**Kick-off: driverless pallet tug and dolly**

A rental firm that hires out warehouse equipment wants a low driverless tug with a castor dolly to move single pallets between aisles. Its sets change site often, are handled by people who don't own them, and are repaired in depots with hand tools. We plan 100 sets a year.

**Work**
- Carry 440 kg, pallet included, at up to 1.05 m/s, the sites' limit.
- Run 6 hours per charge, towing 70% of the time. Depot chargers suit 25.6 V batteries.
- Floors are dry, dusty and painted, at 5 to 35 °C, with slopes to 2% and joints to 5 mm.

**Fit**
- The load is a steel post pallet, 1,070 x 1,980 mm, on skids 1,030 mm wide over their cross tubes. Fork trucks may set it down 20 mm off centre.
- The train stays within 4.0 m long and 1.25 m wide, and turns round in a 6.5 m square bay.
- An empty set weighs at most 230 kg, for the tail lift. Nothing heavy inside may shift when the lorry brakes at 1 g.
- The tug carries the firm's touch display: 496 x 310 mm, 3.7 kg, VESA 100. People will push on its top edge with 200 N.

**Handling**
- Coupling must work with the tug 30 mm off line and no hands between the vehicles. An attendant may do parking and leads.
- One person can push a dead tug, and can change its battery in ten minutes.
- Staff ahead and to the side can see whether it is ready or stopped.
- ISO 3691-4 applies.

**Money**
Works cost is to stay under EUR 24,000 a set, with no more than EUR 25,000 of tooling.

We assemble in-house and have a small machine shop. Our regular suppliers cover castings, mouldings, welding, sheet metal, extrusions, rubber, coating, forming and electronics.

**Design reasoning**

**1. What the tyres must pull**

I allow 120 kg for the tug and 65 kg for the dolly, so the loaded train is 625 kg. On a 2% slope it needs 123 N for the slope, 123 N for rolling (assumed coefficient 0.02) and 94 N to accelerate at 0.15 m/s²: 340 N.

Two 200 mm wheels turn that into 17 N m each. A 0.64 N m servo motor through a 30:1 reducer at 90% gives 17 N m rated and 34 N m at peak. At 100 rpm the tug runs at 1.05 m/s. The reducer is rated at 60 N m.

A single steered drive wheel would save one traction unit but add a steering drive. Two equal units steer by speed difference, and the depot stocks one spare.

**2. Keeping those tyres on the floor**

With six wheels on a rigid frame, a 5 mm joint under the front castors would hang the drive wheels 5 x 265/545 = 2.4 mm in the air, with the castors trailing by 30 mm. So each drive wheel shares a rocker with a front castor, and the rear castors share a cross beam. The body stands on three pivots.

The rocker pivot is 75 mm ahead of the axle and 205 mm behind the trailing castor's wheel, so the drive wheel takes 205/280 = 73% of the rocker's load. The parts as sized add up to about 143 kg for the tug and 60 kg for the dolly, so the loaded train comes to 643 kg, 18 kg over my allowance. I estimate 890 N on the pair. Pulling forwards presses them down; braking unloads them, which leaves about 450 N of grip at friction 0.6.

Rockers and beam are 15 mm steel plate. Rubber stops limit the rockers to 5° one way and 2° the other, so a body that is leant on stays clear of the floor. Five ballast plates, 21 kg in all, sit behind the axle to hold the rear castors down in a hard stop. The tail lift limit argues against more.

**3. Wheel loads kept out of the reducer**

Two 6005 bearings in a steel housing carry the wheel. The tyre's centre is 23 mm outside the outer bearing's. At 445 N per wheel that bearing sees 445 x 48/25 = 854 N. A side force at friction 0.6 adds 445 x 0.6 x 100/25 = 1,068 N. Together that is under a third of its static rating, about 6.5 kN, which leaves room for shocks. A lip seal keeps dust out. The axle passes mainly torque to the reducer's hollow shaft, through a 6 mm key.

**4. Coupling without hands**

An electromagnet would need power to hold. A 20 mm pin through a clevis holds without any, because its actuator has a self-locking screw. For a pull of 1,400 N, twice the wheels' peak, bending in the pin is about 16 MPa.

Two horns form a V that accepts the drawbar's boss 35 mm off line. Springs hold the free drawbar 4 mm low, and a ramp lifts it. The pin's taper does the last alignment. A 50 mm stroke raises the tip 1 mm above the throat. At friction 0.15 the actuator's 200 N frees the pin against about 650 N of side load; the loaded dolly on 2% exerts 99 N.

**5. A dolly that follows, in a 6.5 m bay**

Four swivel castors would let the dolly drift sideways. It has swivel castors in front and fixed ones behind. The drawbar is hinged for pitch only, on two points 180 mm apart, so it steers the frame.

The hitch turns 60° each way. The tug's front corner then sweeps a 2.92 m radius, a 5.84 m circle. A 45° limit would need about 7.2 m.

The fixed pair carries two thirds of the load. If a front castor lifts, the other takes 505 x 380/1,102 = 174 kg of its rated 200, so the load must be centred lengthwise. Each side carries half, so the fixed castor behind the lifted one takes 505/2 = 252 kg, and 10 kg more with the pallet 20 mm off sideways; it is rated at 350 kg. The swivel castors have foot brakes for parking.

A welded steel frame would need a fixture, and a bent side would scrap it. Bolted 60 mm aluminium profile needs neither tool nor fixture, and a rail can be replaced. Flared guides catch a pallet 26 mm off sideways and 31 mm lengthwise.

**6. Stopping for people**

Three safety scanners look ahead and behind, but not past a coupled dolly. The train may back only while an attendant who sees its tail keeps a hand-held button pressed, which costs driverless backing. The scanners start a monitored 0.25 m/s² stop. Down a 2% slope it asks 643 x 0.25 + 126 = 287 N of the tyres, with rolling drag ignored. At friction 0.4 the grip is about 320 N, only 33 N more, so the stop is to be tested on the slope and on the level. A 0.5 m/s² stop would take 1.1 m from full speed, but it would ask 448 N on the slope. That uses up the 450 N even at friction 0.6 and leaves a person ahead no margin. The gentler stop takes 2.2 m, plus reaction, and the scanners' fields must be set to cover that within their 5 m range.

Foam 50 mm deep backs the scanners up at a creep of 0.1 m/s. It gives 40 mm. Down the slope, 320 N of grip less 126 N leaves 194 N, so the stop takes 0.1² x 643 / (2 x 194) = 0.017 m. Switching takes up to 5 mm, which leaves 18 mm, or 0.18 s, for the reaction; that time is to be measured. From 0.2 m/s it would take 66 mm, more than the foam gives; the slower creep costs time in docking. Spring brakes hold 1.3 x 30 = 39 N m at each wheel. One rear knob releases both by cable, so a dead tug can be pushed.

**7. Power, heat and leads**

At an estimated mean of 170 W, six hours take 1,020 Wh, 80% of a 1,280 Wh, 25.6 V lithium iron phosphate battery. It sits low between chocks, under a deck hatch. Towing at full speed takes more: 0.7 x 126 x 1.05/0.9 = 103 W for drag and 95 W for electronics, or 1,190 Wh before motor losses and brake coils.

Air enters behind the cover and leaves through a rear fan. A steel sheet roofs the wheels and keeps tyre dust out of that air. Cables enter the housing through grommets, with slack at the rocker pivots. The dolly's lead has a plug that parts at 40 N.

**8. Covers on a small tooling budget**

Injection tools for a cover 528 mm wide don't fit EUR 25,000 at 100 sets. The cover and two fenders are vacuum formed in ABS on three simple tools. Each fender comes off with four screws.

**Making**
- Floor plate, walls, brackets, apron, bumper carrier and guides: laser-cut S235, bent where needed, mostly powder coated. Sheets too thin to tap get clinch nuts.
- Deck, hatch and placard: laser-cut 5052; deck bent.
- Rockers, beam, yoke, horns, stop arms, castor mounts and ballast: laser-cut S235 plate, drilled or tapped in face or edge.
- Five identical hinge seats: milled 6061. Clevis: milled C45.
- Axles and coupling pin: turned 42CrMo4. Bearing housings, spacers and hinge pins: turned C45. Wheel centres: turned 6061. Hitch bush: turned bronze.
- Posts, masts, drawbar and dolly frame: sawn aluminium bar or profile, tapped at the ends.
- Face panel and eyes: laser-cut acrylic. Button box: sintered PA12. Drawbar springs: coiled wire.
- Bought: motors, reducers, bearings, castors, tyres, actuator, battery, drivers, scanners, computer, display and signal tower. The controller board is our own.

**Assembly and service**
1. Fit hinge seats, stops and chocks to the floor plate.
2. Build each drive on its rocker and pin it in; pin in the beam.
3. Add posts, ballast, front scanners, bumper, fenders and apron, then the rear wall with its hitch.
4. Build the electronics housing on the bench and lower it onto the posts.
5. Build the dolly, couple it, and fit pin, actuator and rear scanner.
6. Fit deck, masts and display. Lower the battery in, strap it down and close the hatch.

The battery comes out after four hatch screws, two strap screws and its leads.

**Check**

The model below still lacks the attended backing and the flank scanners, and its notes still give a 0.5 m/s² stop and a 0.2 m/s creep; all four hold up its release.
- 440 kg on 2%: met by calculation at friction 0.6; at 643 kg the start takes 349 N against 890 x 0.6 = 534 N. That is 3% over the motors' rated pull, but only while accelerating, and well under their peak. At 0.4 it is 356 N forwards but about 320 N in reverse, so backing starts at 0.05 m/s², which asks 643 x 0.05 + 252 = 284 N uphill.
- 1.05 m/s: met.
- 6 hours: not shown at full speed, where 15 W remain for losses and the flank scanners want 12 W of that. A larger battery has to be sized, then tested; a heavier duty would shorten it.
- 25.6 V charging: met.
- 5 mm joints: met by geometry for the tug, whose rockers need at most 1.7° either way, inside their stops at 5° and 2°. The dolly has no suspension and is to be tested. From rest against a 5 mm step its fixed pair asks 3,300 x 24.5/57.5 = 1,410 N, beyond the tyres' 534 N, so a way to back off for a run-up has to be worked out.
- Dust and 35 °C: to be tested.
- Length and width: met, 3,570 and 1,097 mm over the guides' flares.
- Turning bay: the steady circle fits, at 5.84 m; steering into and out of it is to be tested.
- Pallet 20 mm off: met, 26 mm at the tighter sides.
- Coupling 30 mm off: the horns take 35 mm; centring against a loaded dolly is to be tested.
- Mass: 185 kg allowed, about 203 kg by the sum of the parts, against a limit of 230 kg; to be weighed.
- 1 g in the lorry: battery 128 N, ballast 209 N, each on two screws; to be tested.
- Display: VESA 100 met; the 200 N push to be tested.
- Dead push and ten-minute battery change: to be tested.
- Visible state: met; the lamps start at 1,108 mm, above the display's 858 mm.
- ISO 3691-4: not met while people beside or behind the train go unseen; the rest, its stops included, is to be tested.
- Cost and tooling: not costed; the set, flank scanners included, and the three forming tools must be priced before release. Formed covers, stock profile, repeated hinges and bought drives serve them.

A weak spot I can't accept: the fenders shade a strip along each flank from the scanners, and the wider dolly follows through it. Each flank needs a scanner of its own, at some cost in money, width and running time, and the safety controller needs more inputs, since its 18 sockets are full. The attendant's button needs an input there too. A larger controller, the scanners' places and the button's link to the tug have to be worked out.

Weak spots still open: the dolly has no running brake, and needs one if the stop on the slope fails its test. A tyre change means lifting the housing off, until the cover's flanks are cut out round the wheels behind the fenders.

design.py (build123d, millimetres) builds the pieces and their assembly, and ends with product, the parts list, where each made piece names the folder of its shop programs. Part 1 of 4:

FILE: design.py
"""Pallet-towing AMR: a differential-drive tug on two rockers, and the castor dolly that it pulls.

The tug drives toward -y. The origin lies on the floor under the drive axle.
"""
import functools
import math
from types import SimpleNamespace

from build123d import *


SIDES = (1, -1)
UP, DOWN, FORE, AFT = (0, 0, 1), (0, 0, -1), (0, -1, 0), (0, 1, 0)
PITCH = {3: 0.5, 4: 0.7, 5: 0.8, 6: 1, 8: 1.25, 10: 1.5}
CLEAR = {3: 3.4, 4: 4.5, 5: 5.5, 6: 6.6, 8: 9, 10: 11}
TAP_DRILL = {3: 2.5, 4: 3.3, 5: 4.2, 6: 5, 8: 6.8, 10: 8.5}
WASHER = (8.4, 16, 1.6)  # ISO 7089 M8
PANEL_HOLE = 22.3  # IEC 60947-5-1 mounting hole
GROMMET_HOLE, BOX_GROMMET_HOLE, WALL_GROMMET_HOLE = 30, 10, 14
CLINCH_HOLE, STANDOFF_D = {4: 5.4, 5: 6.4}, 4.2  # self-clinching nuts and standoffs

# Chassis
BASE_Z, BASE_T, BASE_HALF, BASE_FRONT = 32, 8, 262, -464
BASE_TOP = BASE_Z + BASE_T
MID_TOP, MID_T, MID_GAP = 215, 3, 2.5  # the mid plate roofs the wheels to within MID_GAP of the shell, against hands and dust
REAR_Y, REAR_T = 306, 5  # inner face of the rear wall
REAR_OUT = REAR_Y + REAR_T
WALL_X, WALL_T = 187, 2.5  # outer face of the side walls
DECK_TOP, DECK_T, DECK_HALF, DECK_FRONT, DECK_REAR, DECK_LIP, DECK_BEND = 478, 5, 210, -360, 318, 28, 7.5
DECK_UNDER, DECK_RELIEF = DECK_TOP - DECK_T, DECK_T + DECK_BEND + 2
POST_D = 20
POSTS = [(s * x, y) for x, y in ((120, -190), (65, 24)) for s in SIDES]
APRON_POSTS = [(s * 150, -415) for s in SIDES]
FLANGE, FLANGE_SCREWS_X = 26, 172  # of the side walls
# Ballast behind the axle loads the drive wheels, and keeps the rear castors down in an emergency stop
BALLAST, BALLAST_Y, BALLAST_PLATES = (170, 160, 20), 118, 5
# The hatch lies over fuses, plugs and battery; the battery is lifted, drawn 50 aft and lifted out
HATCH_X, HATCH_Y, HATCH_LAP, HATCH_T = (-112, 132), (-226, 135), (10, 16), 3

# Running gear
WHEEL_D, WHEEL_W, RIM_D, TRACK = 200, 50, 160, 450
AXLE_Z = WHEEL_D / 2
WHEEL_X = (TRACK - WHEEL_W) / 2  # inner face
WEB_X, WEB_T, WHEEL_PCD, SPIGOT_D = 231, 10, 50, 30
ARM_T, ROCKER_X = 15, 167.5
ROCKER_IN, ROCKER_OUT = ROCKER_X - ARM_T / 2, ROCKER_X + ARM_T / 2
PIVOT_Y, PIVOT_H, PIVOT_D, ARM_HALF, SWING = -75, 55, 20, 24, 5
PIVOT_Z = BASE_TOP + PIVOT_H
SEAT_W, SEAT_L, SEAT_FOOT, SEAT_R, SEAT_GAP, SEAT_SCREWS = 40, 90, 12, 21, 16, (24, 70)
DOWEL_D, DOWEL_L, LEAD_IN = 6, 16, 0.5  # spring pins ISO 8752
BUSH_D, BUSH_L, BUSH_FLANGE = 26, 12, 3  # sintered bush 20 x 26 x 15
BUFFER_D, BUFFER_H, BUFFER_AT = 20, 20, 115
BUMP_STOP_D, BUMP_STOP_STUD, TAIL_STOP_AT, NOD = 30, 10, 150, 2  # a body that is leant on nods onto these, with its bumper clear of the floor
FRONT_CASTOR_Y, BEAM_Y, REAR_CASTOR_X = -310, 235, 215
PAD_T, PAD_L, PAD_W, PAD_SCREWS_AT, ARM_TOP = 10, 90, 80, 22, 141
HUB_PCD, HUB_FLANGE_D, HUB_FLANGE_T, HUB_D, PILOT_D = 84, 98, 8, 62, 56
BEARING_BORE, BEARING_D, BEARING_W, BEARING_GAP = 25, 47, 12, 13  # 6005
BEARING_X = 171  # inner face of the inner bearing
BEARINGS_END = BEARING_X + 2 * BEARING_W + BEARING_GAP
HUB_START, HUB_END, SEAL_X = 168, 219, 211.5
AXLE_START, AXLE_END_D, KEY_X, KEY_L, KEY_W = 104, 20, 130, 32, 6  # key DIN 6885 A
REDUCER_IN, REDUCER_SIDE, MOTOR_X, MOTOR_Y, RATIO = 92, 80, 124, 80, 30
MOTOR_SIDE, MOTOR_PILOT, MOTOR_PCD, MOTOR_SHAFT = 60, 50, 70, 14  # 60 mm servo flange
MOTOR_L, BRAKE_L, ENCODER_L = 62, 33, 20
# A knob on the rear wall pulls the hand lever of each brake through a Bowden cable, and locks with a twist
LEVER_L, LEVER_W, LEVER_T, LEVER_EYE, LEVER_SWING, RELEASE_STROKE = 75, 12, 3, 70, 8, 10
SMALL_CASTOR = SimpleNamespace(d=75, w=25, h=100, plate=(77, 67, 2.5), holes=(61.5, 51.5), trail=30, hub=32, axle=8, race=50, race_h=9)
LARGE_CASTOR = SimpleNamespace(d=125, w=37, h=155, plate=(100, 85, 3), holes=(80, 60), trail=38, hub=44, axle=10, race=64, race_h=11)
HEAVY_CASTOR = SimpleNamespace(**{**vars(LARGE_CASTOR), "w": 40, "plate": (100, 85, 4)})
PEDAL_AT, PEDAL_SWING = (-63, -26), 15  # the foot brake of the large castor
PAD_TOP = SMALL_CASTOR.h + PAD_T

# Covers
SKIN, DRAFT, TRIM = 3, 3, 12  # a cover is formed TRIM deeper than it is left; its sheet thins unevenly, to about SKIN
FLARE = TRIM * math.tan(math.radians(DRAFT))
SHELL_IN, SHELL_OUT, SHELL_TOP, SHELL_REAR, SHOULDER_R, FLANK_LEAN = 188, 264, 436, 160, 48, 6
SILL_Z, CHIN_Z, FACE_Y, FACE_LEAN = 148, 168, -463, 17
# The scoop runs out at its upper edge, so that the shell lifts off its tool
SCOOP_Y, SCOOP_Z, SCOOP_R = (-215, 80), (262, 356), (42, 25)
BLOCKS_Y, BLOCKS_Z, BLOCK_H, BLOCK_T = (-330, -145, 44), 238, 30, 15  # hold the shell to the walls
FACE_LOW, FACE_HIGH = 95, 248  # measured up the slope from the sill
FACE_T, TAPE, FACE_FOOT = 2.5, (90, 12), 238
EYE_X, EYE_UP, EYE_D, PUPIL_D, PUPIL_OFF, GLINT_D, GLINT_OFF, PUPIL_T = 72, 163, 118, 86, (12, 8), 20, (13, 15), 2
CAMERA_UP = 222
WELL_Z, WELL_Y = 385, -300
FENDER_IN, FENDER_OUT, FENDER_NOSE, FENDER_REAR, FENDER_R, FENDER_LOW = 265, 310, -376, 250, 10, 25
FENDER_SIDE = [(FENDER_NOSE, 0), (420, 0), (420, 188), (-60, 203, 70), (-160, 143, 60), (FENDER_NOSE, 143)]
LEDGE_Z, LEDGE_FRONT, LEDGE_REAR, LEDGE_HALF, APRON_T = 143, -468, FENDER_NOSE - 2, 303, 4
APRON_FLAT, APRON_HALF, APRON_SWEEP = 125, 195, 21  # its wings are swept back out of the scanners' beams, which so meet above the bumper
WING_Y, WING_Z = LEDGE_FRONT + (APRON_HALF - APRON_FLAT) * math.tan(math.radians(APRON_SWEEP)), LEDGE_Z - 3 * APRON_T
APRON_VENT, APRON_VENT_Z = (58, 8), 106
CARRIER_Y, CARRIER_X, CARRIER_T, CARRIER_R, BUMPER_END = -470, 290, 3, 42, FENDER_NOSE - 4
# The foam stands 50 ahead of everything hard. It backs the scanners up at the creep speed of 0.2 m/s, from which the train stops in 33.
BUMPER_Z, EDGE_FRONT, EDGE_SIDE, EDGE_R = (42, 94), 50, 20, 65
APRON_LOW = BUMPER_Z[1] + 2
STRIP_HALF, STRIP_Y, STRIP_Z = 250, CARRIER_Y - EDGE_FRONT + 6, 29  # soft, and carried by the foam
STRIP_W = 12
BRACKET_T, BRACKET_W, BRACKET_FOOT, BRACKET_RISE, BRACKET_HOLES = 3, 44, 68, 28, 12
FENDER_HOLE, SLEEVE_PLAY, SLEEVE_FLANGE = 9, 0.2, 1  # the fenders float on steel sleeves
SCANNER_X, SCANNER_Y, SCANNER_SIDE, SCANNER_H, SCANNER_BEAM, SCANNER_HOLES = 245, -425, 80, 95, 67, 40
SCANNER_BACK_HOLES, SCANNER_GLAND, GLAND_D, GLAND_L = (52, 34), (-26, 24), 12, 10
LIDAR_Y, LIDAR_SIDE, LIDAR_BEAM = -338, 60, 38

# Deck fittings
MONITOR_W, MONITOR_H, MONITOR_Y, MONITOR_Z, MONITOR_DEEP, BEZEL, VESA = 496, 310, -340, 703, 45, 22, 100
PLATE_T, TOWER_PLATE_T = 4, 8
MONITOR_BACK, MONITOR_SCREWS_AT = (300, 120), 67
MAST_SIDE, MAST_HOLES = 45, 32
MONITOR_MAST, MONITOR_MAST_L = (0, MONITOR_Y + MONITOR_DEEP + PLATE_T + MAST_SIDE / 2), 302
TOWER_MAST, TOWER_MAST_L, TOWER_X = (-95, 270), 300, -160
BOX_X, BOX_Z, BOX_W, BOX_H, BOX_DEEP, BOX_WALL, BOX_FRONT, BOX_BACK, BOX_HOLES = -105, 482, 160, 64, 60, 3, 5, 2, (136, 44)
BUTTONS_X, BUTTONS_UP = (-35, 7, 47), 3  # stop, reset, start
PLACARD_X, PLACARD_Z, PLACARD_T = (52, 257), (452, 562), 3
DECK_GROMMETS = [(-143, -150), (-143, 40), (TOWER_X, TOWER_MAST[1])]

# Hitch
PIN_Y, PIN_D, PIN_STROKE, YAW, HITCH_Z = 350, 20, 50, 60, 100
CLEVIS_W, CLEVIS_END, RAMP_END, CLEVIS_Z, JAW_Z, THROAT_Y = 50, 375, 386, (56, 150), (76, 112), 323
PIN_TIP_D, PIN_TAPER_Z = 12, (63, 69)
# Two horns make a V that takes the boss under the eye from up to 35 aside, and centres it as the tug backs
HORN_T, HORN_ANGLE, HORN_REACH, HORN_OUT, HORN_PLAY, HORN_SCREWS_X, BOSS_D = 10, 30, 55, 70, 0.5, (37, 59), 34
PIN_HEAD_D, PIN_HEAD_Z, ROD_EYE_Z = 30, (153, 190), 178  # the end switch stops the head 3 above the clevis
ACTUATOR_SPAN, ACTUATOR_EYE, ACTUATOR_OFF, ACTUATOR_MOTOR_END = 155, 20, 38, 102  # eye to eye, drawn in
ACTUATOR_Z = ROD_EYE_Z + ACTUATOR_SPAN + PIN_STROKE
GUARD_X, GUARD_Z, GUARD_Y, GUARD_T = (-42, 68), (153, 400), 385.5, 2.5  # keeps fingers from under the pin's head
# The actuator hangs on a thumb screw; with that taken out, a hand lifts actuator and coupling pin together
THUMB_D, THUMB_HOLE, THUMB_SHOULDER, THUMB_THREAD = 8, 8.2, 80, 11
REAR_SCANNER_Z = 245  # it hangs from its base, and scans above the drawbar
ACTUATOR_LEAD_X, LEADS_Z = GUARD_X[1] - 11, 262
EYE_R, EYE_BORE, EYE_WAIST, EYE_MOUTH = 24, 28, 20.5, 25  # the bush flares both ways, so that the eye can tilt on a ramp
YAW_STOP_AT, YAW_ARM_X, YAW_ARM_SCREWS_X = 150, (130, 215), (148, 197)  # the drawbar meets rubber this far from the pin
HITCH_YAW = 4

# Dolly: 60 x 60 aluminium profile with 8 mm slots (30 series)
PROFILE, SLOT_AT, SLOT_LIP, CORE_D = 60, 15, 2.1, 6.8
SLOT = [(4.1, 0), (4.1, SLOT_LIP), (8.25, SLOT_LIP), (8.25, 5.1), (4.3, 9)]  # half width, depth
DOLLY_HALF, DOLLY_FRONT, DOLLY_L, DOLLY_PLATE_T = 520, 1020, 2000, 10
DOLLY_UNDER = LARGE_CASTOR.h + DOLLY_PLATE_T
DOLLY_Z, DOLLY_TOP, RAIL_X = DOLLY_UNDER + PROFILE / 2, DOLLY_UNDER + PROFILE, DOLLY_HALF - PROFILE / 2
CROSS_L = 2 * (DOLLY_HALF - PROFILE)
DOLLY_CASTOR_X, DOLLY_AXLES = 450, (1260, 2400)  # swivel castors with brakes, then fixed ones, which carry two thirds
CROSS_Y = (DOLLY_FRONT + PROFILE / 2, *DOLLY_AXLES, DOLLY_FRONT + DOLLY_L - PROFILE / 2)
GUIDE_X, GUIDE_W, GUIDE_T, GUIDE_TOP, GUIDE_FLARE, SIDE_GUIDES_Y = 448, 115, 8, 375, 25, (1720, 2510)
CORE_X, SIDE_GUIDE_SCREWS_AT, GUIDE_NUT_L = RAIL_X - SLOT_AT, 18, 22  # an end guide's outer screws go into the cores of the rail
SENSOR_X, SENSOR_W, LEAD_D, LEAD_CLIP_X, LEAD_CLIP_REACH, PLUG_CLIP_X = -130, 34, 8, -185, 14, 200
DRAWBAR_Y, END_PLATE_T, DRAWBAR_PIVOT_Y, TONGUE_SCREWS_AT = (445, 985), 10, 1155, 13
TONGUE_X, YOKE_T = 90, 15  # two hinges, far enough apart to steer the dolly
# Two springs of 15 N/mm behind the hinges hold the uncoupled eye 4 under its place, where the ramp lifts it; a screw sets each
SPRING_AT, SPRING_D, SPRING_WIRE, SPRING_COILS, SPRING_L, SPRING_FREE = 62, 26, 3, 4.5, 33, 42
SPRING_FLOOR, SPRING_SEAT_T, SPRING_SPIGOT, SPRING_CUP = 10, 3, 4, 2.5

# The load: a steel post pallet and its cartons
PALLET_X, PALLET_Y, PALLET_TOP, PALLET_TUBE = 515, (1100, 2960), 395, 45
STUBS_Y, UPRIGHTS_Y, SOCKET_TOP, UPRIGHT_TOP = (1165, 2860), (1505, 2660), 515, 1405
CARTON_Y, REAR_CARTON_Y = 1110, 2270
PAYLOAD = 440  # kg on the dolly, which makes 500 kg towed
CARTONS = {"Tall carton": (278, 1140, 205), "Flat carton": (280, 1140, 160), "Wide carton": (320, 1140, 170),
           "Slim carton": (72, 1140, 190), "Top carton": (196, 1140, 112), "Short carton": (320, 680, 188)}

# Electrics: length, width, height and sockets of each cased unit
BATTERY, BATTERY_Y, TERMINALS = (168, 260, 211), -140, (50, 100)
STRAP_W, STRAP_SCREWS_X, STRAP_PAD_T, STRAP_SQUEEZE = 40, 105, 10, 3
BATTERY_PLAY, CHOCK_W, CHOCK_T = 1, 20, 8
EAR, EAR_T, PLUG_H = 12, 3, 10
FUSE = (60, 44, 22, [(-18, 0), (18, -11), (18, 11)])
FUSE_BLOCK = (100, 50, 28, [(x, y) for y in (13, -13) for x in (40, 20, 0, -20, -40)])
CONTACTOR = (44, 40, 52, [(-12, -8), (12, -8), (0, 11)])
SAFETY = (135, 60, 100, [(x, y) for y in (20, 0, -20) for x in range(-55, 56, 22)])
CONVERTER = (74, 74, 30, [(24, -26), (-24, -26), (-8, -26), (8, -26)])
COMPUTER = (160, 120, 48, [(x, 48) for x in range(-63, 64, 18)])
DRIVER = (130, 76, 33, [(-6.5, -26), (6.5, -26), (-45, 26), (-25, 26), (25, 26), (45, 26), (0, 26)])
BOARD, BOARD_CORNER, BOARD_AT, BOARD_HOLES, BOARD_LIFT = (130, 100, 1.6), 3, (-5, 232), (120, 90), 7
BOARD_PLUGS = {"supply": (40, 42), "safety": (16, 42), "actuator": (-6, 42), "hitch": (-25, 42), "dolly": (-43, 42),
               "buttons": (-42, -42), "strip": (-25, -42), "eyes": (-9, -42), "drives": (16, -42), "computer": (40, -42),
               "tower": (-57, 12), "fan": (-57, -12)}
MOTOR_GROMMET, FRONT_GROMMET, REAR_GROMMET = (112, -70), (0, -330), (-30, 162)
FAN_AT, FAN_HOLES, SPEAKER_AT, SPEAKER_HOLES = (-110, 330), 71.5, (225, 405), 54
REAR_PANEL = {"stop": (130, 425), "switch": (130, 340), "charge": (130, 265), "dolly": (-105, 430), "release": (-100, 165)}


# ---------------------------------------------------------------- drawing aids

def outline(corners):
    """A face through corners (u, v) or (u, v, radius)."""
    face = Face(Wire.make_polygon([c[:2] for c in corners]))
    for u, v, *radius in corners:
        if radius:
            face = face.fillet_2d(radius[0], [face.vertices().sort_by_distance((u, v, 0))[0]])
    return face if face.normal_at().Z > 0 else -face


def both_sides(half):
    return half + [(-u, *rest) for u, *rest in reversed(half)]


def rounded(u0, u1, v0, v1, radius):
    return outline([(u0, v0, radius), (u1, v0, radius), (u1, v1, radius), (u0, v1, radius)])


def grown(face, by):
    return Face(face.outer_wire().offset_2d(by, Kind.INTERSECTION))


def bent(path, t, radius=None):
    """The section of a bent sheet that lies to the left of path; the inside radius is t unless given."""
    radius, points = radius or t, [Vector(p) for p in path]
    lefts = [Vector(0, 0, 1).cross((b - a).normalized()) for a, b in zip(points, points[1:])]
    near, far = [path[0]], [tuple(points[0] + lefts[0] * t)[:2]]
    for p, a, b in zip(points[1:], lefts, lefts[1:]):
        q, inward = p + (a + b) * (t / (1 + a.dot(b))), a.cross(b).Z > 0
        near.append((p.X, p.Y, radius + t * inward))
        far.append((q.X, q.Y, radius + t * (not inward)))
    return outline(near + [path[-1], tuple(points[-1] + lefts[-1] * t)[:2]] + far[::-1])


def along_x(face, start, end, mode=Mode.ADD):
    extrude(Plane.YZ.offset(start) * face, end - start, dir=(1, 0, 0), mode=mode)


def along_y(face, start, end, mode=Mode.ADD):
    extrude(Plane.XZ.offset(-start) * face, end - start, dir=(0, 1, 0), mode=mode)


def along_z(face, start, end, mode=Mode.ADD):
    extrude(Plane.XY.offset(start) * face, end - start, dir=(0, 0, 1), mode=mode)


def block(x, y, z, mode=Mode.ADD):
    with Locations((sum(x) / 2, sum(y) / 2, sum(z) / 2)):
        Box(abs(x[1] - x[0]), abs(y[1] - y[0]), abs(z[1] - z[0]), mode=mode)


def disc(d, start, end, at=((0, 0),), mode=Mode.ADD):
    with Locations(*[(x, y, (start + end) / 2) for x, y in at]):
        Cylinder(d / 2, abs(end - start), mode=mode)


def chamfered(profile):
    """Corners (r, z) or (r, z, chamfer) as plain points."""
    points = []
    for k, (r, z, *size) in enumerate(profile):
        for other in (profile[k - 1], profile[(k + 1) % len(profile)]) if size else ():
            step = size[0] / math.dist((r, z), other[:2])
            points.append((r + (other[0] - r) * step, z + (other[1] - z) * step))
        points += [] if size else [(r, z)]
    return points


def turned(profile, mode=Mode.ADD):
    revolve(Plane.XZ * outline(chamfered(profile)), Axis.Z, mode=mode)


def seats(points, way=UP, across=None):
    """Places whose z points out of the work."""
    return [Location(Plane(p, x_dir=across, z_dir=way)) for p in points]


def grid(dx, dy, z=0, at=(0, 0)):
    return [(at[0] + a * dx / 2, at[1] + b * dy / 2, z) for a in SIDES for b in SIDES]


def ring(d, count, z=0, start=0):
    turns = [math.radians(start + k * 360 / count) for k in range(count)]
    return [(d / 2 * math.cos(a), d / 2 * math.sin(a), z) for a in turns]


def on(places, inner):
    return [a * b for a in places for b in inner]


def lifted(places, by):
    return on(places, [Pos(0, 0, by)])


def beyond(places, grip):
    """The far face of what a screw clamps; z points on."""
    return on(places, [Pos(0, 0, -grip) * Rot(180, 0, 0)])


def drill(places, d, depth=16):
    with Locations(*places):
        Hole(d / 2, depth)


def fit_bore(places, d, length):
    """A reamed or bored hole with a lead-in at both ends."""
    r = d / 2
    section = outline([(0, 0), (r + LEAD_IN, 0), (r, -LEAD_IN), (r, LEAD_IN - length), (r + LEAD_IN, -length), (0, -length)])
    with Locations(*places):
        add(Solid.revolve(Plane.XZ * section, 360, Axis.Z), mode=Mode.SUBTRACT)


def tap_blind(places, size, depth):
    """The thread, the tap drill three pitches deeper, and the drill's point."""
    core, floor = TAP_DRILL[size] / 2, depth + 3 * PITCH[size]
    section = outline([(0, 0), (size / 2, 0), (size / 2, -depth), (core, -depth), (core, -floor), (0, -floor - core * math.tan(math.radians(31)))])
    with Locations(*places):
        add(Solid.revolve(Plane.XZ * section, 360, Axis.Z), mode=Mode.SUBTRACT)


def face_y(z, behind=0):
    return FACE_Y + (z - SILL_Z) * math.tan(math.radians(FACE_LEAN)) + behind / math.cos(math.radians(FACE_LEAN))


def flank_x(z, behind=0):
    return SHELL_OUT - (z - SILL_Z) * math.tan(math.radians(FLANK_LEAN)) - behind / math.cos(math.radians(FLANK_LEAN))


def stop_edge(reach, swing=SWING, d=BUFFER_D):
    """How far under its pivot an arm's edge lies, so that it meets the buffer at reach after swing."""
    return (PIVOT_H - BUFFER_H) * math.cos(math.radians(swing)) - (reach + d / 2) * math.sin(math.radians(swing))


def ear_holes(unit):
    return seats(grid(unit[0] + EAR, unit[1] - 2 * 7, EAR_T) if unit[1] >= 50 else [(s * (unit[0] + EAR) / 2, 0, EAR_T) for s in SIDES])


# ---------------------------------------------------------------- places

HOME = [Pos(0, 0, 0)]
DOLLY = Pos(0, PIN_Y, 0) * Rot(0, 0, HITCH_YAW) * Pos(0, -PIN_Y, 0)
FACE = Pos(0, FACE_Y, SILL_Z) * Rot(90 - FACE_LEAN, 0, 0)
NOSE_BACK = FACE * Pos(0, 0, -SKIN - WALL_T)

AXLES = [Pos(0, 0, AXLE_Z) * Rot(0, 90 * s, 0) for s in SIDES]  # z runs outward along the axle
MOTORS = [Pos(s * MOTOR_X, MOTOR_Y, AXLE_Z) * Rot(-90, 0, 0) for s in SIDES]  # z runs aft
REDUCER_INPUT, COLLAR_SCREW = Pos(0, MOTOR_Y, MOTOR_X) * Rot(-90, 0, 0), seats([(12, 5.5, -14)], AFT)[0]
HUB_HOLES, WHEEL_HOLES, MOTOR_HOLES = seats(ring(HUB_PCD, 4, start=45)), seats(ring(WHEEL_PCD, 6)), seats(ring(MOTOR_PCD, 4, start=45))
PIVOTS = [Pos(ROCKER_X, PIVOT_Y, PIVOT_Z) * Rot(0, 0, 180), Pos(-ROCKER_X, PIVOT_Y, PIVOT_Z), Pos(0, BEAM_Y, PIVOT_Z) * Rot(0, 0, -90),
          *[DOLLY * Pos(s * TONGUE_X, DRAWBAR_PIVOT_Y, HITCH_Z) * Rot(0, 180, 0) for s in SIDES]]
SEAT_HOLES = seats(grid(*SEAT_SCREWS, SEAT_FOOT - PIVOT_H))
SEAT_DOWELS = seats([(0, s * SEAT_SCREWS[1] / 2, SEAT_FOOT - PIVOT_H) for s in SIDES])
DOWELS = lifted(on(PIVOTS, SEAT_DOWELS), DOWEL_L / 2 - SEAT_FOOT)
PIVOT_BUSHES = on(PIVOTS, [Pos(s * SEAT_W / 2, 0, 0) * Rot(0, 90 * s, 0) for s in SIDES])
PIVOT_GRIP = SEAT_W + 2 * BUSH_FLANGE + 0.2
PIVOT_PINS = on(PIVOTS, [Pos(PIVOT_GRIP / 2, 0, 0) * Rot(0, 90, 0)])
PIVOT_CLIPS = on(PIVOT_PINS, [Pos(0, 0, -PIVOT_GRIP - 0.05) * Rot(180, 0, 0)])
DRAWBAR_BUFFERS = seats(grid(2 * TONGUE_X, 2 * BUFFER_AT, LARGE_CASTOR.h, (0, DRAWBAR_PIVOT_Y)), DOWN)
SPRING_STEP = seats([(0, SPRING_AT, -SPRING_FLOOR)], DOWN)  # on the tongue, which hangs upside down
LOWER_SEATS = on(PIVOTS[3:], SPRING_STEP)
SPRINGS = lifted(LOWER_SEATS, SPRING_SEAT_T)
UPPER_SEATS = beyond(SPRINGS, -SPRING_L - SPRING_SEAT_T)
ADJUSTER_HOLES = seats([(s * TONGUE_X, DRAWBAR_PIVOT_Y + SPRING_AT, DOLLY_UNDER) for s in SIDES])
BUFFERS = seats([(s * ROCKER_X, PIVOT_Y - BUFFER_AT, BASE_TOP) for s in SIDES] + [(s * BUFFER_AT, BEAM_Y, BASE_TOP) for s in SIDES]) + on([DOLLY], DRAWBAR_BUFFERS)
TAIL_STOPS = seats([(s * ROCKER_X, PIVOT_Y + TAIL_STOP_AT, BASE_TOP) for s in SIDES])
LUG_END = MOTOR_L + LEVER_T  # the lug takes the Bowden sheath, and stops the lever
LEVER_PIVOT = Pos(0, 0, LUG_END + LEVER_L * math.sin(math.radians(LEVER_SWING)) + LEVER_T / 2 * math.cos(math.radians(LEVER_SWING)))
LEVERS = on(MOTORS, [LEVER_PIVOT])
TUG_CASTORS = [Pos(s * x, y, SMALL_CASTOR.h) for x, y in ((ROCKER_X, FRONT_CASTOR_Y), (REAR_CASTOR_X, BEAM_Y)) for s in SIDES]
PAD_SCREWS = on(TUG_CASTORS[:2], [Pos(0, s * PAD_SCREWS_AT, ARM_TOP - SMALL_CASTOR.h) for s in SIDES]) \
    + on(TUG_CASTORS[2:], [Pos(s * PAD_SCREWS_AT, 0, ARM_TOP - SMALL_CASTOR.h) for s in SIDES])
TRAILING = [Rot(0, 0, -90)]

BRACKETS = [Pos(s * (FENDER_OUT - SKIN), y, BASE_TOP) * Rot(0, 0, 90 - 90 * s) for s in SIDES for y in (-190, 130)] \
    + [Pos(s * 85, CARRIER_Y + CARRIER_T, BASE_TOP) * Rot(0, 0, -90) for s in SIDES]
BRACKET_FEET = seats([(-BRACKET_FOOT, s * BRACKET_HOLES, BRACKET_T) for s in SIDES])
BRACKET_FACE = seats([(SKIN, s * BRACKET_HOLES, BRACKET_RISE) for s in SIDES], (1, 0, 0))
FENDER_HOLES, BUMPER_HOLES = on(BRACKETS[:4], BRACKET_FACE), on(BRACKETS[4:], BRACKET_FACE)
FENDER_SLEEVES = lifted(FENDER_HOLES, SLEEVE_PLAY)
SCANNERS = [Pos(s * SCANNER_X, SCANNER_Y, BASE_TOP) * Rot(0, 0, 45 * s) for s in SIDES] + [Pos(0, GUARD_Y + SCANNER_SIDE / 2, REAR_SCANNER_Z) * Rot(180, 0, 0)]
SCANNER_FEET = seats(grid(SCANNER_HOLES, SCANNER_HOLES), DOWN)
SCANNER_BACK = seats([(x, SCANNER_SIDE / 2, z) for x, z, _ in grid(*SCANNER_BACK_HOLES, at=(0, SCANNER_GLAND[1]))], AFT)
SCANNER_LEAD = seats([(SCANNER_GLAND[0], SCANNER_SIDE / 2 + GLAND_L, SCANNER_GLAND[1])], AFT)[0]
LIDAR = [Pos(0, LIDAR_Y, WELL_Z)]
EDGE_LEAD, STRIP_LEAD, STRIP_RISER = (0, CARRIER_Y, 56), (30, STRIP_Y + STRIP_W, 35), (30, -420)
BASE_GROMMET, NOSE_GROMMET = seats([(*STRIP_RISER, BASE_TOP)]), seats([(0, WELL_Y + WALL_T, WELL_Z + 16)], AFT)
BALLAST_AT = [Pos(0, BALLAST_Y, BASE_TOP + k * BALLAST[2]) for k in range(BALLAST_PLATES)]
BALLAST_HOLES = seats([(s * 50, 0, BALLAST[2]) for s in SIDES])
BALLAST_WASHERS = on(BALLAST_AT[-1:], BALLAST_HOLES)

REAR_FOOT_SCREWS = seats([(s * x, 283, BASE_TOP + REAR_T) for s in SIDES for x in (45, 105)])
REAR_SCREWS = seats([(s * FLANGE_SCREWS_X, REAR_OUT, z) for s in SIDES for z in (245, 385)] + [(s * 115, REAR_OUT, 196) for s in SIDES], AFT)
WALL_SCREWS = seats([(s * FLANGE_SCREWS_X, y, MID_TOP - MID_T) for s in SIDES for y in (-370, -150, 70, 275)], DOWN)
NOSE_SCREWS = seats([(x, -412, MID_TOP - MID_T) for x in (-130, 0, 130)], DOWN)
DECK_SCREWS = seats([(s * FLANGE_SCREWS_X, y, DECK_TOP) for s in SIDES for y in (-250, -90, 70, 230)] + [(s * 110, -285, DECK_TOP) for s in SIDES])
SHELL_BLOCKS = [p for s in SIDES for p in seats([(s * WALL_X, y, BLOCKS_Z) for y in BLOCKS_Y], (-s, 0, 0), UP)]
HATCH_SCREWS = seats([(x - s * 22, y + k * HATCH_LAP[1] / 2, DECK_TOP + HATCH_T) for s, x in zip((-1, 1), HATCH_X) for k, y in zip((-1, 1), HATCH_Y)])
EYES = [FACE * Pos(s * EYE_X, EYE_UP, -SKIN) for s in SIDES]
PUPILS = [FACE * Pos(s * (EYE_X - PUPIL_OFF[0]), EYE_UP + PUPIL_OFF[1], PUPIL_T / 2) * Rot(0, 90 + 90 * s, 0) for s in SIDES]
TAPES = [FACE * Pos(0, FACE_LOW + 8, -SKIN)] + [FACE * Pos(s * 168, EYE_UP + 5, -SKIN) * Rot(0, 0, 90) for s in SIDES]
EYE_LAMPS = [NOSE_BACK * Pos(s * EYE_X, EYE_UP, 0) * Rot(0, 0, 35 * s) * Rot(180, 0, 0) for s in SIDES]
LAMP_HOLES = seats([(s * 61, 0, EAR_T) for s in SIDES])
CAMERA = [NOSE_BACK * Pos(0, CAMERA_UP, 0) * Rot(180, 0, 0)]
CAMERA_HOLES = seats([(s * 26, 0, EAR_T) for s in SIDES])

CLEVIS_SCREWS = seats([(s * 14, REAR_Y, z) for s in SIDES for z in (66, 135)], FORE)
HITCH_SENSOR = seats([(0, THROAT_Y - 1, HITCH_Z)], FORE)  # sunk, so that the eye strikes the throat
SENSOR_NUT = seats([(0, REAR_Y, HITCH_Z)], FORE)
HORNS = [Pos(0, 0, JAW_Z[0] + HORN_T / 2) * Rot(0, 90 - 90 * s, 0) for s in SIDES]
HORN_TAPS = seats([(x, REAR_OUT, 0) for x in HORN_SCREWS_X], FORE)
YAW_ARMS = [Pos(0, 0, HITCH_Z) * Rot(0, 90 - 90 * s, 0) for s in SIDES]
YAW_ARM_TAPS = seats([(x, REAR_OUT, 0) for x in YAW_ARM_SCREWS_X], FORE)
YAW_STOP_SEAT = Pos(0, PIN_Y, 0) * Rot(0, 0, -YAW) * seats([(PROFILE / 2 + BUFFER_H, YAW_STOP_AT, 0)], (-1, 0, 0), AFT)[0]
YAW_STOPS = on(YAW_ARMS, [YAW_STOP_SEAT])
ACTUATOR = [Pos(0, PIN_Y, ACTUATOR_Z) * Rot(0, 180, 0)]
THUMB_SCREW = seats([(0, REAR_OUT, ACTUATOR_Z)], AFT)
WALL_GROMMETS = seats([(x, REAR_OUT, LEADS_Z) for x in (SCANNER_GLAND[0], ACTUATOR_LEAD_X)], AFT)
GUARD_SCREWS = seats([(x, REAR_OUT + GUARD_T, z) for x in (GUARD_X[0] - 13, GUARD_X[1] + 13) for z in (230, 385)], AFT)
REAR_FITTINGS = {name: Pos(x, REAR_OUT, z) * Rot(-90, 0, 0) for name, (x, z) in REAR_PANEL.items()}
FAN = seats([(FAN_AT[0], REAR_Y, FAN_AT[1])], FORE, (1, 0, 0))
SPEAKER = seats([(WALL_X - WALL_T, *SPEAKER_AT)], (-1, 0, 0), FORE)
SOUND_HOLES, SOUND_HOLE_D = on(SPEAKER, seats([(0, 0, -WALL_T)] + ring(22, 6, -WALL_T) + ring(42, 12, -WALL_T), DOWN)), 5.5
FAN_SCREWS, SPEAKER_EARS = on(FAN, seats(grid(FAN_HOLES, FAN_HOLES, -REAR_T), DOWN)), on(SPEAKER, seats(grid(SPEAKER_HOLES, SPEAKER_HOLES, EAR_T)))

FUSE_AT, FUSE_BLOCK_AT, CONVERTER_AT = Pos(128, -8, MID_TOP) * Rot(0, 0, 90), Pos(95, 85, MID_TOP), Pos(-112, 200, MID_TOP) * Rot(0, 0, 90)
CONTACTORS_AT, SAFETY_AT = [Pos(110, y, MID_TOP) for y in (155, 215)], Pos(-55, 112, MID_TOP)
DRIVERS_AT = [seats([(s * (WALL_X - WALL_T), MOTOR_GROMMET[1], 365)], (-s, 0, 0), (0, -s, 0))[0] for s in SIDES]
COMPUTER_AT = seats([(WALL_T - WALL_X, 140, 390)], (1, 0, 0), AFT)[0]
FLOOR_EARS = on([FUSE_AT], ear_holes(FUSE)) + on([FUSE_BLOCK_AT], ear_holes(FUSE_BLOCK)) + on(CONTACTORS_AT, ear_holes(CONTACTOR)) \
    + on([SAFETY_AT], ear_holes(SAFETY)) + on([CONVERTER_AT], ear_holes(CONVERTER))
WALL_EARS = {1: on(DRIVERS_AT[:1], ear_holes(DRIVER)) + SPEAKER_EARS, -1: on(DRIVERS_AT[1:], ear_holes(DRIVER)) + on([COMPUTER_AT], ear_holes(COMPUTER))}
LAMP_EARS = on(EYE_LAMPS, LAMP_HOLES) + on(CAMERA, CAMERA_HOLES)
BOARD_PLACE, STANDOFFS = Pos(*BOARD_AT, MID_TOP + BOARD_LIFT), seats(grid(*BOARD_HOLES, MID_TOP - MID_T, BOARD_AT))
BATTERY_TOP = BASE_TOP + BATTERY[2]
CHOCKS = [Pos(0, BATTERY_Y, BASE_TOP) * Rot(0, 0, 90 - 90 * s) * Pos(0, BATTERY[1] / 2 + BATTERY_PLAY, 0) for s in SIDES]
CHOCK_HOLES = seats([(s * 40, CHOCK_W / 2, CHOCK_T) for s in SIDES])
STRAP_SCREWS = seats([(s * STRAP_SCREWS_X, BATTERY_Y, MID_TOP + WALL_T) for s in SIDES])
GROMMETS = seats([(s * MOTOR_GROMMET[0], MOTOR_GROMMET[1], MID_TOP) for s in SIDES] + [(*p, MID_TOP) for p in (FRONT_GROMMET, REAR_GROMMET)] + [(*p, DECK_TOP) for p in DECK_GROMMETS])

MASTS = [Pos(*p, DECK_TOP) for p in (MONITOR_MAST, TOWER_MAST)]
TOWER_PLATE = MASTS[1] * Pos(0, 0, TOWER_MAST_L)
TOWER = [TOWER_PLATE * Pos(TOWER_X - TOWER_MAST[0], 0, TOWER_PLATE_T)]
MAST_SCREWS = on(MASTS, seats(grid(MAST_HOLES, MAST_HOLES, -DECK_T), DOWN)) + on([TOWER_PLATE], seats(grid(MAST_HOLES, MAST_HOLES, TOWER_PLATE_T)))
MONITOR = Pos(0, MONITOR_Y, MONITOR_Z) * Rot(90, 0, 0)
VESA_SCREWS = on([MONITOR], seats(grid(VESA, VESA, -MONITOR_DEEP - PLATE_T), DOWN))
VESA_SLOT_SCREWS = seats([(0, MONITOR_Y + MONITOR_DEEP, MONITOR_Z + s * MONITOR_SCREWS_AT) for s in SIDES], FORE, UP)
BOX = Pos(BOX_X, DECK_FRONT - BOX_BACK, BOX_Z) * Rot(90, 0, 0)
BUTTONS, BOX_GROMMETS = [BOX * Pos(x, BUTTONS_UP, BOX_DEEP) for x in BUTTONS_X], [Pos(x, BUTTONS_UP, 0) for x in BUTTONS_X]
BOX_INSERTS = seats([(s * BOX_HOLES[0] / 2, v * BOX_HOLES[1] / 2, 0) for v in SIDES for s in SIDES], DOWN)
BOX_SCREWS, BOX_MOUNT_SCREWS = on([BOX], lifted(BOX_INSERTS[:2], BOX_BACK)), on([BOX], lifted(BOX_INSERTS[2:], BOX_BACK + DECK_T))
PLACARD_SCREWS = seats([(x, DECK_FRONT - PLACARD_T, 460) for x in (75, 185)], FORE)
ANTENNA = [Pos(-35, 185, DECK_TOP)]
PANEL_NUTS = [p * Pos(0, 0, -t) * Rot(180, 0, 0) for p, t in
              [(p, BOX_FRONT) for p in BUTTONS] + [(TOWER[0], TOWER_PLATE_T), (ANTENNA[0], DECK_T)] + [(p, REAR_T) for p in REAR_FITTINGS.values()]]

RAILS = [DOLLY * Pos(s * RAIL_X, DOLLY_FRONT, DOLLY_Z) * Rot(-90, 0, 0) for s in SIDES]
CROSS_MEMBERS = [DOLLY * Pos(-CROSS_L / 2, y, DOLLY_Z) * Rot(0, 90, 0) for y in CROSS_Y]
FRAME_SCREWS = on([DOLLY], [p for s in SIDES for p in seats([(s * (CROSS_L / 2 + SLOT_LIP), y + k * SLOT_AT, DOLLY_Z + k * SLOT_AT) for y in CROSS_Y for k in SIDES], (s, 0, 0))])
CASTOR_PLATES = [DOLLY * Pos(s * DOLLY_CASTOR_X, y, LARGE_CASTOR.h) * Rot(0, 0, 90 - 90 * s) for y in DOLLY_AXLES for s in SIDES]
DOLLY_CASTORS = [DOLLY * Pos(s * DOLLY_CASTOR_X, y, LARGE_CASTOR.h) for y in DOLLY_AXLES for s in SIDES]
SWIVELS, FIXED = DOLLY_CASTORS[:2], DOLLY_CASTORS[2:]
PEDAL_PIVOT = seats([(PEDAL_AT[0], 0, PEDAL_AT[1])], FORE)[0]
PLATE_RAIL_HOLES = seats([(RAIL_X + SLOT_AT - DOLLY_CASTOR_X, s * 65, 0) for s in SIDES], DOWN, AFT)  # x runs along the slot
PLATE_CROSS_HOLES = seats([(-80, s * SLOT_AT, 0) for s in SIDES], DOWN, (1, 0, 0))
TOW_PLATE_HOLES = seats([(s * (TONGUE_X + 28), y, LARGE_CASTOR.h) for s in SIDES for y in (CROSS_Y[0] - SLOT_AT, CROSS_Y[1] + SLOT_AT)], DOWN, (1, 0, 0))
PLATE_SCREWS = on(CASTOR_PLATES, PLATE_RAIL_HOLES) + on(CASTOR_PLATES, PLATE_CROSS_HOLES) + on([DOLLY], TOW_PLATE_HOLES)
FRONT_GUIDES = [DOLLY * Pos(s * GUIDE_X, DOLLY_FRONT, DOLLY_Z) for s in SIDES]
REAR_GUIDES = [DOLLY * Pos(s * GUIDE_X, DOLLY_FRONT + DOLLY_L, DOLLY_Z) * Rot(0, 0, 180) for s in SIDES]
SIDE_GUIDES = [DOLLY * Pos(s * DOLLY_HALF, y, DOLLY_Z) * Rot(0, 0, 90 * s) for s in SIDES for y in SIDE_GUIDES_Y]
SIDE_GUIDE_HOLES, END_GUIDE_HOLES = (seats([(x, -GUIDE_T, z) for x, z, _ in grid(2 * at, 2 * SLOT_AT)], FORE, (1, 0, 0)) for at in (SIDE_GUIDE_SCREWS_AT, CORE_X - GUIDE_X))
OUTER_HOLES, INNER_HOLES = ([p for guide, s in zip(FRONT_GUIDES + REAR_GUIDES, (1, -1, -1, 1)) for p in on([guide], END_GUIDE_HOLES[:2] if s == side else END_GUIDE_HOLES[2:])] for side in SIDES)
GUIDE_SCREWS = on(SIDE_GUIDES, SIDE_GUIDE_HOLES) + INNER_HOLES
GUIDE_NUTS = lifted(GUIDE_SCREWS, -GUIDE_T - SLOT_LIP)
PALLET_SENSOR, LEAD_CLIP, PLUG_CLIP = on([DOLLY], seats([(x, DOLLY_FRONT, DOLLY_Z + SLOT_AT) for x in (SENSOR_X, LEAD_CLIP_X, PLUG_CLIP_X)], FORE, (1, 0, 0)))
SENSOR_SCREWS = on([PALLET_SENSOR], [Pos(s * 26, 0, PLATE_T) for s in SIDES])
LEAD_CLIP_T, PLUG_CLIP_T = 2, 0.8
RAIL_NUTS = lifted(on(CASTOR_PLATES, PLATE_RAIL_HOLES), -DOLLY_PLATE_T - SLOT_LIP)
CROSS_NUTS = lifted(PLATE_SCREWS[len(RAIL_NUTS):], -DOLLY_PLATE_T - SLOT_LIP) + lifted(SENSOR_SCREWS, -PLATE_T - SLOT_LIP) + lifted([LEAD_CLIP, PLUG_CLIP], -SLOT_LIP)
END_PLATE, YOKE = (on([DOLLY], seats([(0, y, HITCH_Z)], out, (1, 0, 0))) for y, out in zip(DRAWBAR_Y, (FORE, AFT)))
YOKE_HOLES = seats(grid(2 * SLOT_AT, 2 * SLOT_AT, YOKE_T)) + seats(grid(2 * TONGUE_X, 2 * TONGUE_SCREWS_AT), DOWN)
END_HOLES = seats(grid(2 * SLOT_AT, 2 * SLOT_AT, END_PLATE_T))
EYE_HOLES = seats([(s * TONGUE_SCREWS_AT, 0, 0) for s in SIDES], DOWN)
DRAWBAR_EYE = [DOLLY * Pos(0, PIN_Y, HITCH_Z)]
STUBS = [DOLLY * Pos(s * PALLET_X, y, PALLET_TOP) for y in STUBS_Y for s in SIDES]
UPRIGHTS = [DOLLY * Pos(s * PALLET_X, y, SOCKET_TOP) for y in UPRIGHTS_Y for s in SIDES]


def stack(name, x, y, z, count):
    return [DOLLY * Pos(x, y, z + k * CARTONS[name][2]) for k in range(count)]


WIDE_TOP = PALLET_TOP + 2 * CARTONS["Wide carton"][2]
LOAD = {"Tall carton": stack("Tall carton", -490, CARTON_Y, PALLET_TOP, 4),
        "Flat carton": stack("Flat carton", -208, CARTON_Y, PALLET_TOP, 6),
        "Wide carton": stack("Wide carton", 78, CARTON_Y, PALLET_TOP, 2) + stack("Wide carton", 154, CARTON_Y, WIDE_TOP, 3),
        "Slim carton": stack("Slim carton", 78, CARTON_Y, WIDE_TOP, 3),
        "Top carton": stack("Top carton", -486, CARTON_Y, PALLET_TOP + 4 * CARTONS["Tall carton"][2], 1),
        "Short carton": [p for x in (-488, -162, 164) for p in stack("Short carton", x, REAR_CARTON_Y, PALLET_TOP, 3)]}


def castor_holes(castor):
    return seats(grid(*castor.holes, -castor.plate[2]), DOWN)


SCREWS = {  # standard, thread, length, places
    "Seat screw": ("ISO4762", 6, 20, on(PIVOTS, SEAT_HOLES)),
    "Pivot set screw": ("ISO4026", 6, 12, lifted(PIVOTS, PIVOT_D / 2 + 12 - 0.02)),
    "Hub screw": ("ISO4762", 6, 35, on(lifted(AXLES, ROCKER_OUT + HUB_FLANGE_T), HUB_HOLES)),
    "Wheel screw": ("ISO4762", 8, 20, on(lifted(AXLES, WEB_X + WEB_T), WHEEL_HOLES)),
    "Motor screw": ("ISO4762", 5, 16, on(lifted(MOTORS, 7), MOTOR_HOLES)),
    "Collar screw": ("ISO4762", 5, 16, on(AXLES, [REDUCER_INPUT * COLLAR_SCREW])),
    "Pad screw": ("ISO4762", 8, 40, PAD_SCREWS),
    "Tug castor screw": ("ISO4762", 8, 12, on(TUG_CASTORS, castor_holes(SMALL_CASTOR))),
    "Post foot screw": ("ISO4762", 8, 20, seats([(*p, BASE_Z) for p in POSTS + APRON_POSTS], DOWN)),
    "Post head screw": ("ISO7380", 8, 16, seats([(*p, MID_TOP) for p in POSTS] + [(*p, LEDGE_Z) for p in APRON_POSTS])),
    "Bracket screw": ("ISO4762", 6, 10, on(BRACKETS, BRACKET_FEET)),
    "Ballast screw": ("ISO4762", 8, 120, lifted(BALLAST_WASHERS, WASHER[2])),  # passes right through the base plate, however thick the plates are rolled
    "Chock screw": ("ISO4762", 6, 16, on(CHOCKS, CHOCK_HOLES)),
    "Fender screw": ("ISO7380", 5, 10, lifted(FENDER_SLEEVES, SLEEVE_FLANGE)),
    "Bumper screw": ("ISO7380", 5, 8, BUMPER_HOLES),
    "Scanner screw": ("ISO4762", 5, 14, lifted(on(SCANNERS[:2], SCANNER_FEET), BASE_T)),
    "Rear scanner screw": ("ISO7380", 5, 8, lifted(on(SCANNERS[2:], SCANNER_BACK), GUARD_T)),
    "Lidar screw": ("ISO4762", 3, 8, lifted(on(LIDAR, SCANNER_FEET), WALL_T)),
    "Rear foot screw": ("ISO4762", 8, 14, REAR_FOOT_SCREWS),
    "Rear screw": ("ISO7380", 5, 10, REAR_SCREWS),
    "Wall screw": ("ISO7380", 5, 8, WALL_SCREWS + NOSE_SCREWS),
    "Shell screw": ("ISO7380", 5, 10, lifted(SHELL_BLOCKS, WALL_T)),
    "Deck screw": ("ISO7380", 5, 10, DECK_SCREWS),
    "Hatch screw": ("ISO7380", 5, 12, HATCH_SCREWS),
    "Strap screw": ("ISO7380", 5, 12, STRAP_SCREWS),
    "Clevis screw": ("ISO4762", 10, 20, CLEVIS_SCREWS),
    "Horn screw": ("ISO4762", 6, 20, lifted(on(HORNS, HORN_TAPS), REAR_T)),
    "Yaw arm screw": ("ISO4762", 8, 20, lifted(on(YAW_ARMS, YAW_ARM_TAPS), REAR_T)),
    "Guard screw": ("ISO7380", 5, 8, GUARD_SCREWS),
    "Fan screw": ("ISO7380", 4, 16, FAN_SCREWS),
    "Board screw": ("ISO4762", 3, 8, lifted(STANDOFFS, MID_T + BOARD_LIFT + BOARD[2])),
    "Mast screw": ("ISO4762", 6, 20, MAST_SCREWS),
    "Monitor screw": ("ISO7380", 4, 10, VESA_SCREWS),
    "Box screw": ("ISO7380", 4, 10, BOX_SCREWS),
    "Box mount screw": ("ISO7380", 4, 16, BOX_MOUNT_SCREWS),
    "Placard screw": ("ISO7380", 4, 10, PLACARD_SCREWS),
    "Slot screw": ("ISO7380", 6, 10, SENSOR_SCREWS + VESA_SLOT_SCREWS),
    "Clip screw": ("ISO7380", 6, 8, lifted([LEAD_CLIP], LEAD_CLIP_T) + lifted([PLUG_CLIP], PLUG_CLIP_T)),
    "Guide screw": ("ISO7380", 8, 16, GUIDE_SCREWS),
    "Rail end screw": ("ISO7380", 8, 30, OUTER_HOLES),
    "Frame screw": ("ISO7380", 8, 25, FRAME_SCREWS),  # the heads lie in the rails' inner slots
    "Plate screw": ("ISO4762", 6, 16, PLATE_SCREWS),
    "Dolly castor screw": ("ISO4762", 8, 12, on(SWIVELS, castor_holes(LARGE_CASTOR)) + on(FIXED, castor_holes(HEAVY_CASTOR))),
    "Drawbar screw": ("ISO4762", 8, 30, on(END_PLATE, END_HOLES)),
    "Eye screw": ("ISO10642", 8, 25, on(END_PLATE, EYE_HOLES)),
    "Yoke screw": ("ISO4762", 8, 30, on(YOKE, YOKE_HOLES)),
    "Spring seat screw": ("ISO4762", 5, 16, lifted(SPRINGS, SPRING_SPIGOT)),
    "Spring adjuster": ("ISO4026", 8, 25, lifted(SPRINGS, SPRING_L + SPRING_SEAT_T - SPRING_CUP + 25)),
}
LOCK_NUTS = {"Unit nut": (4, WALL_EARS[1] + WALL_EARS[-1] + FLOOR_EARS), "Lamp nut": (3, LAMP_EARS)}


def wall_nuts(k):
    return beyond(WALL_SCREWS[4 * k:4 * k + 4], MID_T + WALL_T) + beyond(REAR_SCREWS[2 * k:2 * k + 2], REAR_T + WALL_T) + beyond(DECK_SCREWS[4 * k:4 * k + 4], DECK_T + WALL_T)

PRESSED = {  # self-clinching fasteners: their places in each sheet that is too thin to tap
    "Clinch nut": {"Mid plate-1": beyond(STRAP_SCREWS, WALL_T + MID_T) + beyond(REAR_SCREWS[4:], REAR_T + MID_T),
                   "Nose plate-1": beyond(NOSE_SCREWS, MID_T + WALL_T) + beyond(DECK_SCREWS[8:], DECK_T + WALL_T),
                   "Left wall-1": wall_nuts(0), "Right wall-1": wall_nuts(1), "Deck-1": beyond(HATCH_SCREWS, HATCH_T + DECK_T),
                   **{f"Cover bracket-{k}": on([p], beyond(BRACKET_FACE, SKIN + BRACKET_T)) for k, p in enumerate(BRACKETS, 1)}},
    "Placard nut": {"Deck-1": beyond(PLACARD_SCREWS, PLACARD_T + DECK_T)},
    "Unit stud": {"Left wall-1": lifted(WALL_EARS[1], -EAR_T - WALL_T), "Right wall-1": lifted(WALL_EARS[-1], -EAR_T - WALL_T),
                  "Mid plate-1": lifted(FLOOR_EARS, -EAR_T - MID_T)},
    "Lamp stud": {"Nose plate-1": lifted(LAMP_EARS, -EAR_T - WALL_T)},
    "Board standoff": {"Mid plate-1": STANDOFFS},
}


def pressed(name):
    """(sheet, place) of each copy."""
    return [(sheet, place) for sheet, places in PRESSED[name].items() for place in places]


def places_of(name):
    return SCREWS[name][3]


# ---------------------------------------------------------------- chassis

BASE_DOWELS = lifted(DOWELS[:6], -DOWEL_L / 2)


def make_base_plate():
    half = [(284, BASE_FRONT, 40), (284, BUMPER_END, 6), (BASE_HALF, BUMPER_END, 6), (BASE_HALF, -95, 6), (WHEEL_X - 6, -95, 10), (WHEEL_X - 6, 95, 10),
            (BASE_HALF, 95, 6), (BASE_HALF, 160, 6), (140, 160, 70), (140, REAR_Y - 4, 6)]
    with BuildPart() as plate:
        along_z(outline(both_sides(half)), BASE_Z, BASE_TOP)
        disc(150, BASE_Z, BASE_TOP, [(s * ROCKER_X, FRONT_CASTOR_Y) for s in SIDES], Mode.SUBTRACT)  # castor wells
        drill(BASE_GROMMET, WALL_GROMMET_HOLE)
        drill(places_of("Post foot screw"), CLEAR[8])
        drill(places_of("Scanner screw"), CLEAR[5])
        drill(places_of("Seat screw")[:12] + places_of("Bracket screw") + places_of("Chock screw") + BUFFERS[:4], 6, 24)
        drill(REAR_FOOT_SCREWS + TAIL_STOPS + on(BALLAST_AT[:1], BALLAST_HOLES), 8, 30)
        drill(BASE_DOWELS, DOWEL_D)
    return plate.part


def make_ballast_plate():
    with BuildPart() as plate:
        along_z(rounded(-BALLAST[0] / 2, BALLAST[0] / 2, -BALLAST[1] / 2, BALLAST[1] / 2, 10), 0, BALLAST[2])
        drill(BALLAST_HOLES, CLEAR[8], BALLAST[2] + 1)
    return plate.part


def make_battery_chock():
    inner, leg = BATTERY[0] / 2 + BATTERY_PLAY, 24
    with BuildPart() as chock:
        along_z(outline(both_sides([(inner, 0, 4), (inner, -leg, 2), (inner + 10, -leg, 2), (inner + 10, CHOCK_W, 8)])), 0, CHOCK_T)
        drill(CHOCK_HOLES, CLEAR[6])
    return chock.part


def make_rear_wall():
    low = BASE_TOP + 2 * REAR_T + 2
    half = [(130, low), (130, low + 8, 3), (BASE_HALF, low + 8, 6), (BASE_HALF, MID_TOP, 6), (WALL_X, MID_TOP, 3), (WALL_X, DECK_UNDER - 4, 3)]
    with BuildPart() as wall:
        along_y(outline(both_sides(half)), REAR_Y, REAR_OUT)
        along_x(bent([(268, BASE_TOP), (REAR_OUT, BASE_TOP), (REAR_OUT, low + 5)], REAR_T, 7), -130, 130)
        for k in range(-2, 3):  # fan grille
            reach = 34 - 3 * k * k
            along_y(rounded(FAN_AT[0] - reach, FAN_AT[0] + reach, FAN_AT[1] + 13 * k - 3.5, FAN_AT[1] + 13 * k + 3.5, 3), REAR_Y, REAR_OUT, Mode.SUBTRACT)
        drill(REAR_FITTINGS.values(), PANEL_HOLE)
        drill(WALL_GROMMETS, WALL_GROMMET_HOLE)
        drill(REAR_FOOT_SCREWS, CLEAR[8], REAR_T + 1)
        drill(REAR_SCREWS, CLEAR[5])
        drill(CLEVIS_SCREWS, CLEAR[10])
        drill(HITCH_SENSOR, 12, 20)
        drill(places_of("Horn screw"), CLEAR[6])
        drill(places_of("Yaw arm screw"), CLEAR[8])
        drill(THUMB_SCREW, 6)
        drill(GUARD_SCREWS, 5)
        drill(FAN_SCREWS, CLEAR[4])
    return wall.part


def make_mid_plate():
    nose, well = face_y(MID_TOP, SKIN), [size / 2 + 2 * BATTERY_PLAY for size in BATTERY[:2]]
    side, tail = flank_x(MID_TOP, SKIN + MID_GAP), SHELL_REAR + 5
    half = [(side, nose + 14, 36), (side, tail - 21, 40), (side - 18, tail, 3), (BASE_HALF, tail, 6), (BASE_HALF, REAR_Y - 1, 4),
            (143, REAR_Y - 1), (143, REAR_Y - 10)]
    with BuildPart() as plate:
        along_z(outline(both_sides(half)), MID_TOP - MID_T, MID_TOP)
        along_x(bent([(nose + 20, MID_TOP), (nose, MID_TOP), (face_y(182, SKIN), 182)], MID_T), -178, 178)  # backs the shell
        along_x(bent([(REAR_Y, 185), (REAR_Y, MID_TOP), (REAR_Y - 20, MID_TOP)], MID_T), -138, 138)
        along_z(rounded(-well[0], well[0], BATTERY_Y - well[1], BATTERY_Y + well[1], 6), 0, MID_TOP, Mode.SUBTRACT)
        drill(GROMMETS[:4], GROMMET_HOLE)
        drill(places_of("Post head screw")[:4], CLEAR[8])
        drill(WALL_SCREWS + NOSE_SCREWS, CLEAR[5])
        drill(STRAP_SCREWS + REAR_SCREWS[4:], CLINCH_HOLE[5])
        drill(FLOOR_EARS, 4)
        drill(STANDOFFS, STANDOFF_D)
    return plate.part


def side_wall(s):
    inner, low, high, rear, brow = WALL_X - WALL_T, MID_TOP + 2 * WALL_T + 2, DECK_UNDER - 2 * WALL_T - 2, REAR_Y - 2 * WALL_T - 2, SHELL_TOP - 3
    web = [(face_y(low, SKIN + 0.5), low, 3), (rear, low), (rear, high), (WELL_Y + 8, high, 3), (WELL_Y, brow, 3), (face_y(brow, SKIN + 0.5), brow, 76)]
    with BuildPart() as shape:
        along_x(outline(web), inner, WALL_X)
        along_y(bent([(WALL_X - FLANGE, MID_TOP), (WALL_X, MID_TOP), (WALL_X, low + 5)], WALL_T), -390, rear - 8)
        along_y(bent([(WALL_X, high - 5), (WALL_X, DECK_UNDER), (WALL_X - FLANGE, DECK_UNDER)], WALL_T), -268, 246)
        along_z(bent([(WALL_X, rear - 5), (WALL_X, REAR_Y), (WALL_X - FLANGE, REAR_Y)], WALL_T), low + 8, high - 8)
        for k in range(6):  # air inlet behind the shell
            along_x(rounded(-220 + 16 * k, -214 + 16 * k, 270, 320, 2.5), inner, WALL_X, Mode.SUBTRACT)
        drill(wall_nuts(0), CLINCH_HOLE[5], 4)
        drill(SHELL_BLOCKS[:3], CLEAR[5])
    with BuildPart() as wall:
        add(shape.part if s > 0 else shape.part.mirror(Plane.YZ))
        drill(WALL_EARS[s], 4)
        if s > 0:
            drill(SOUND_HOLES, SOUND_HOLE_D)
    return wall.part


def make_left_wall():
    return side_wall(1)


def make_right_wall():
    return side_wall(-1)
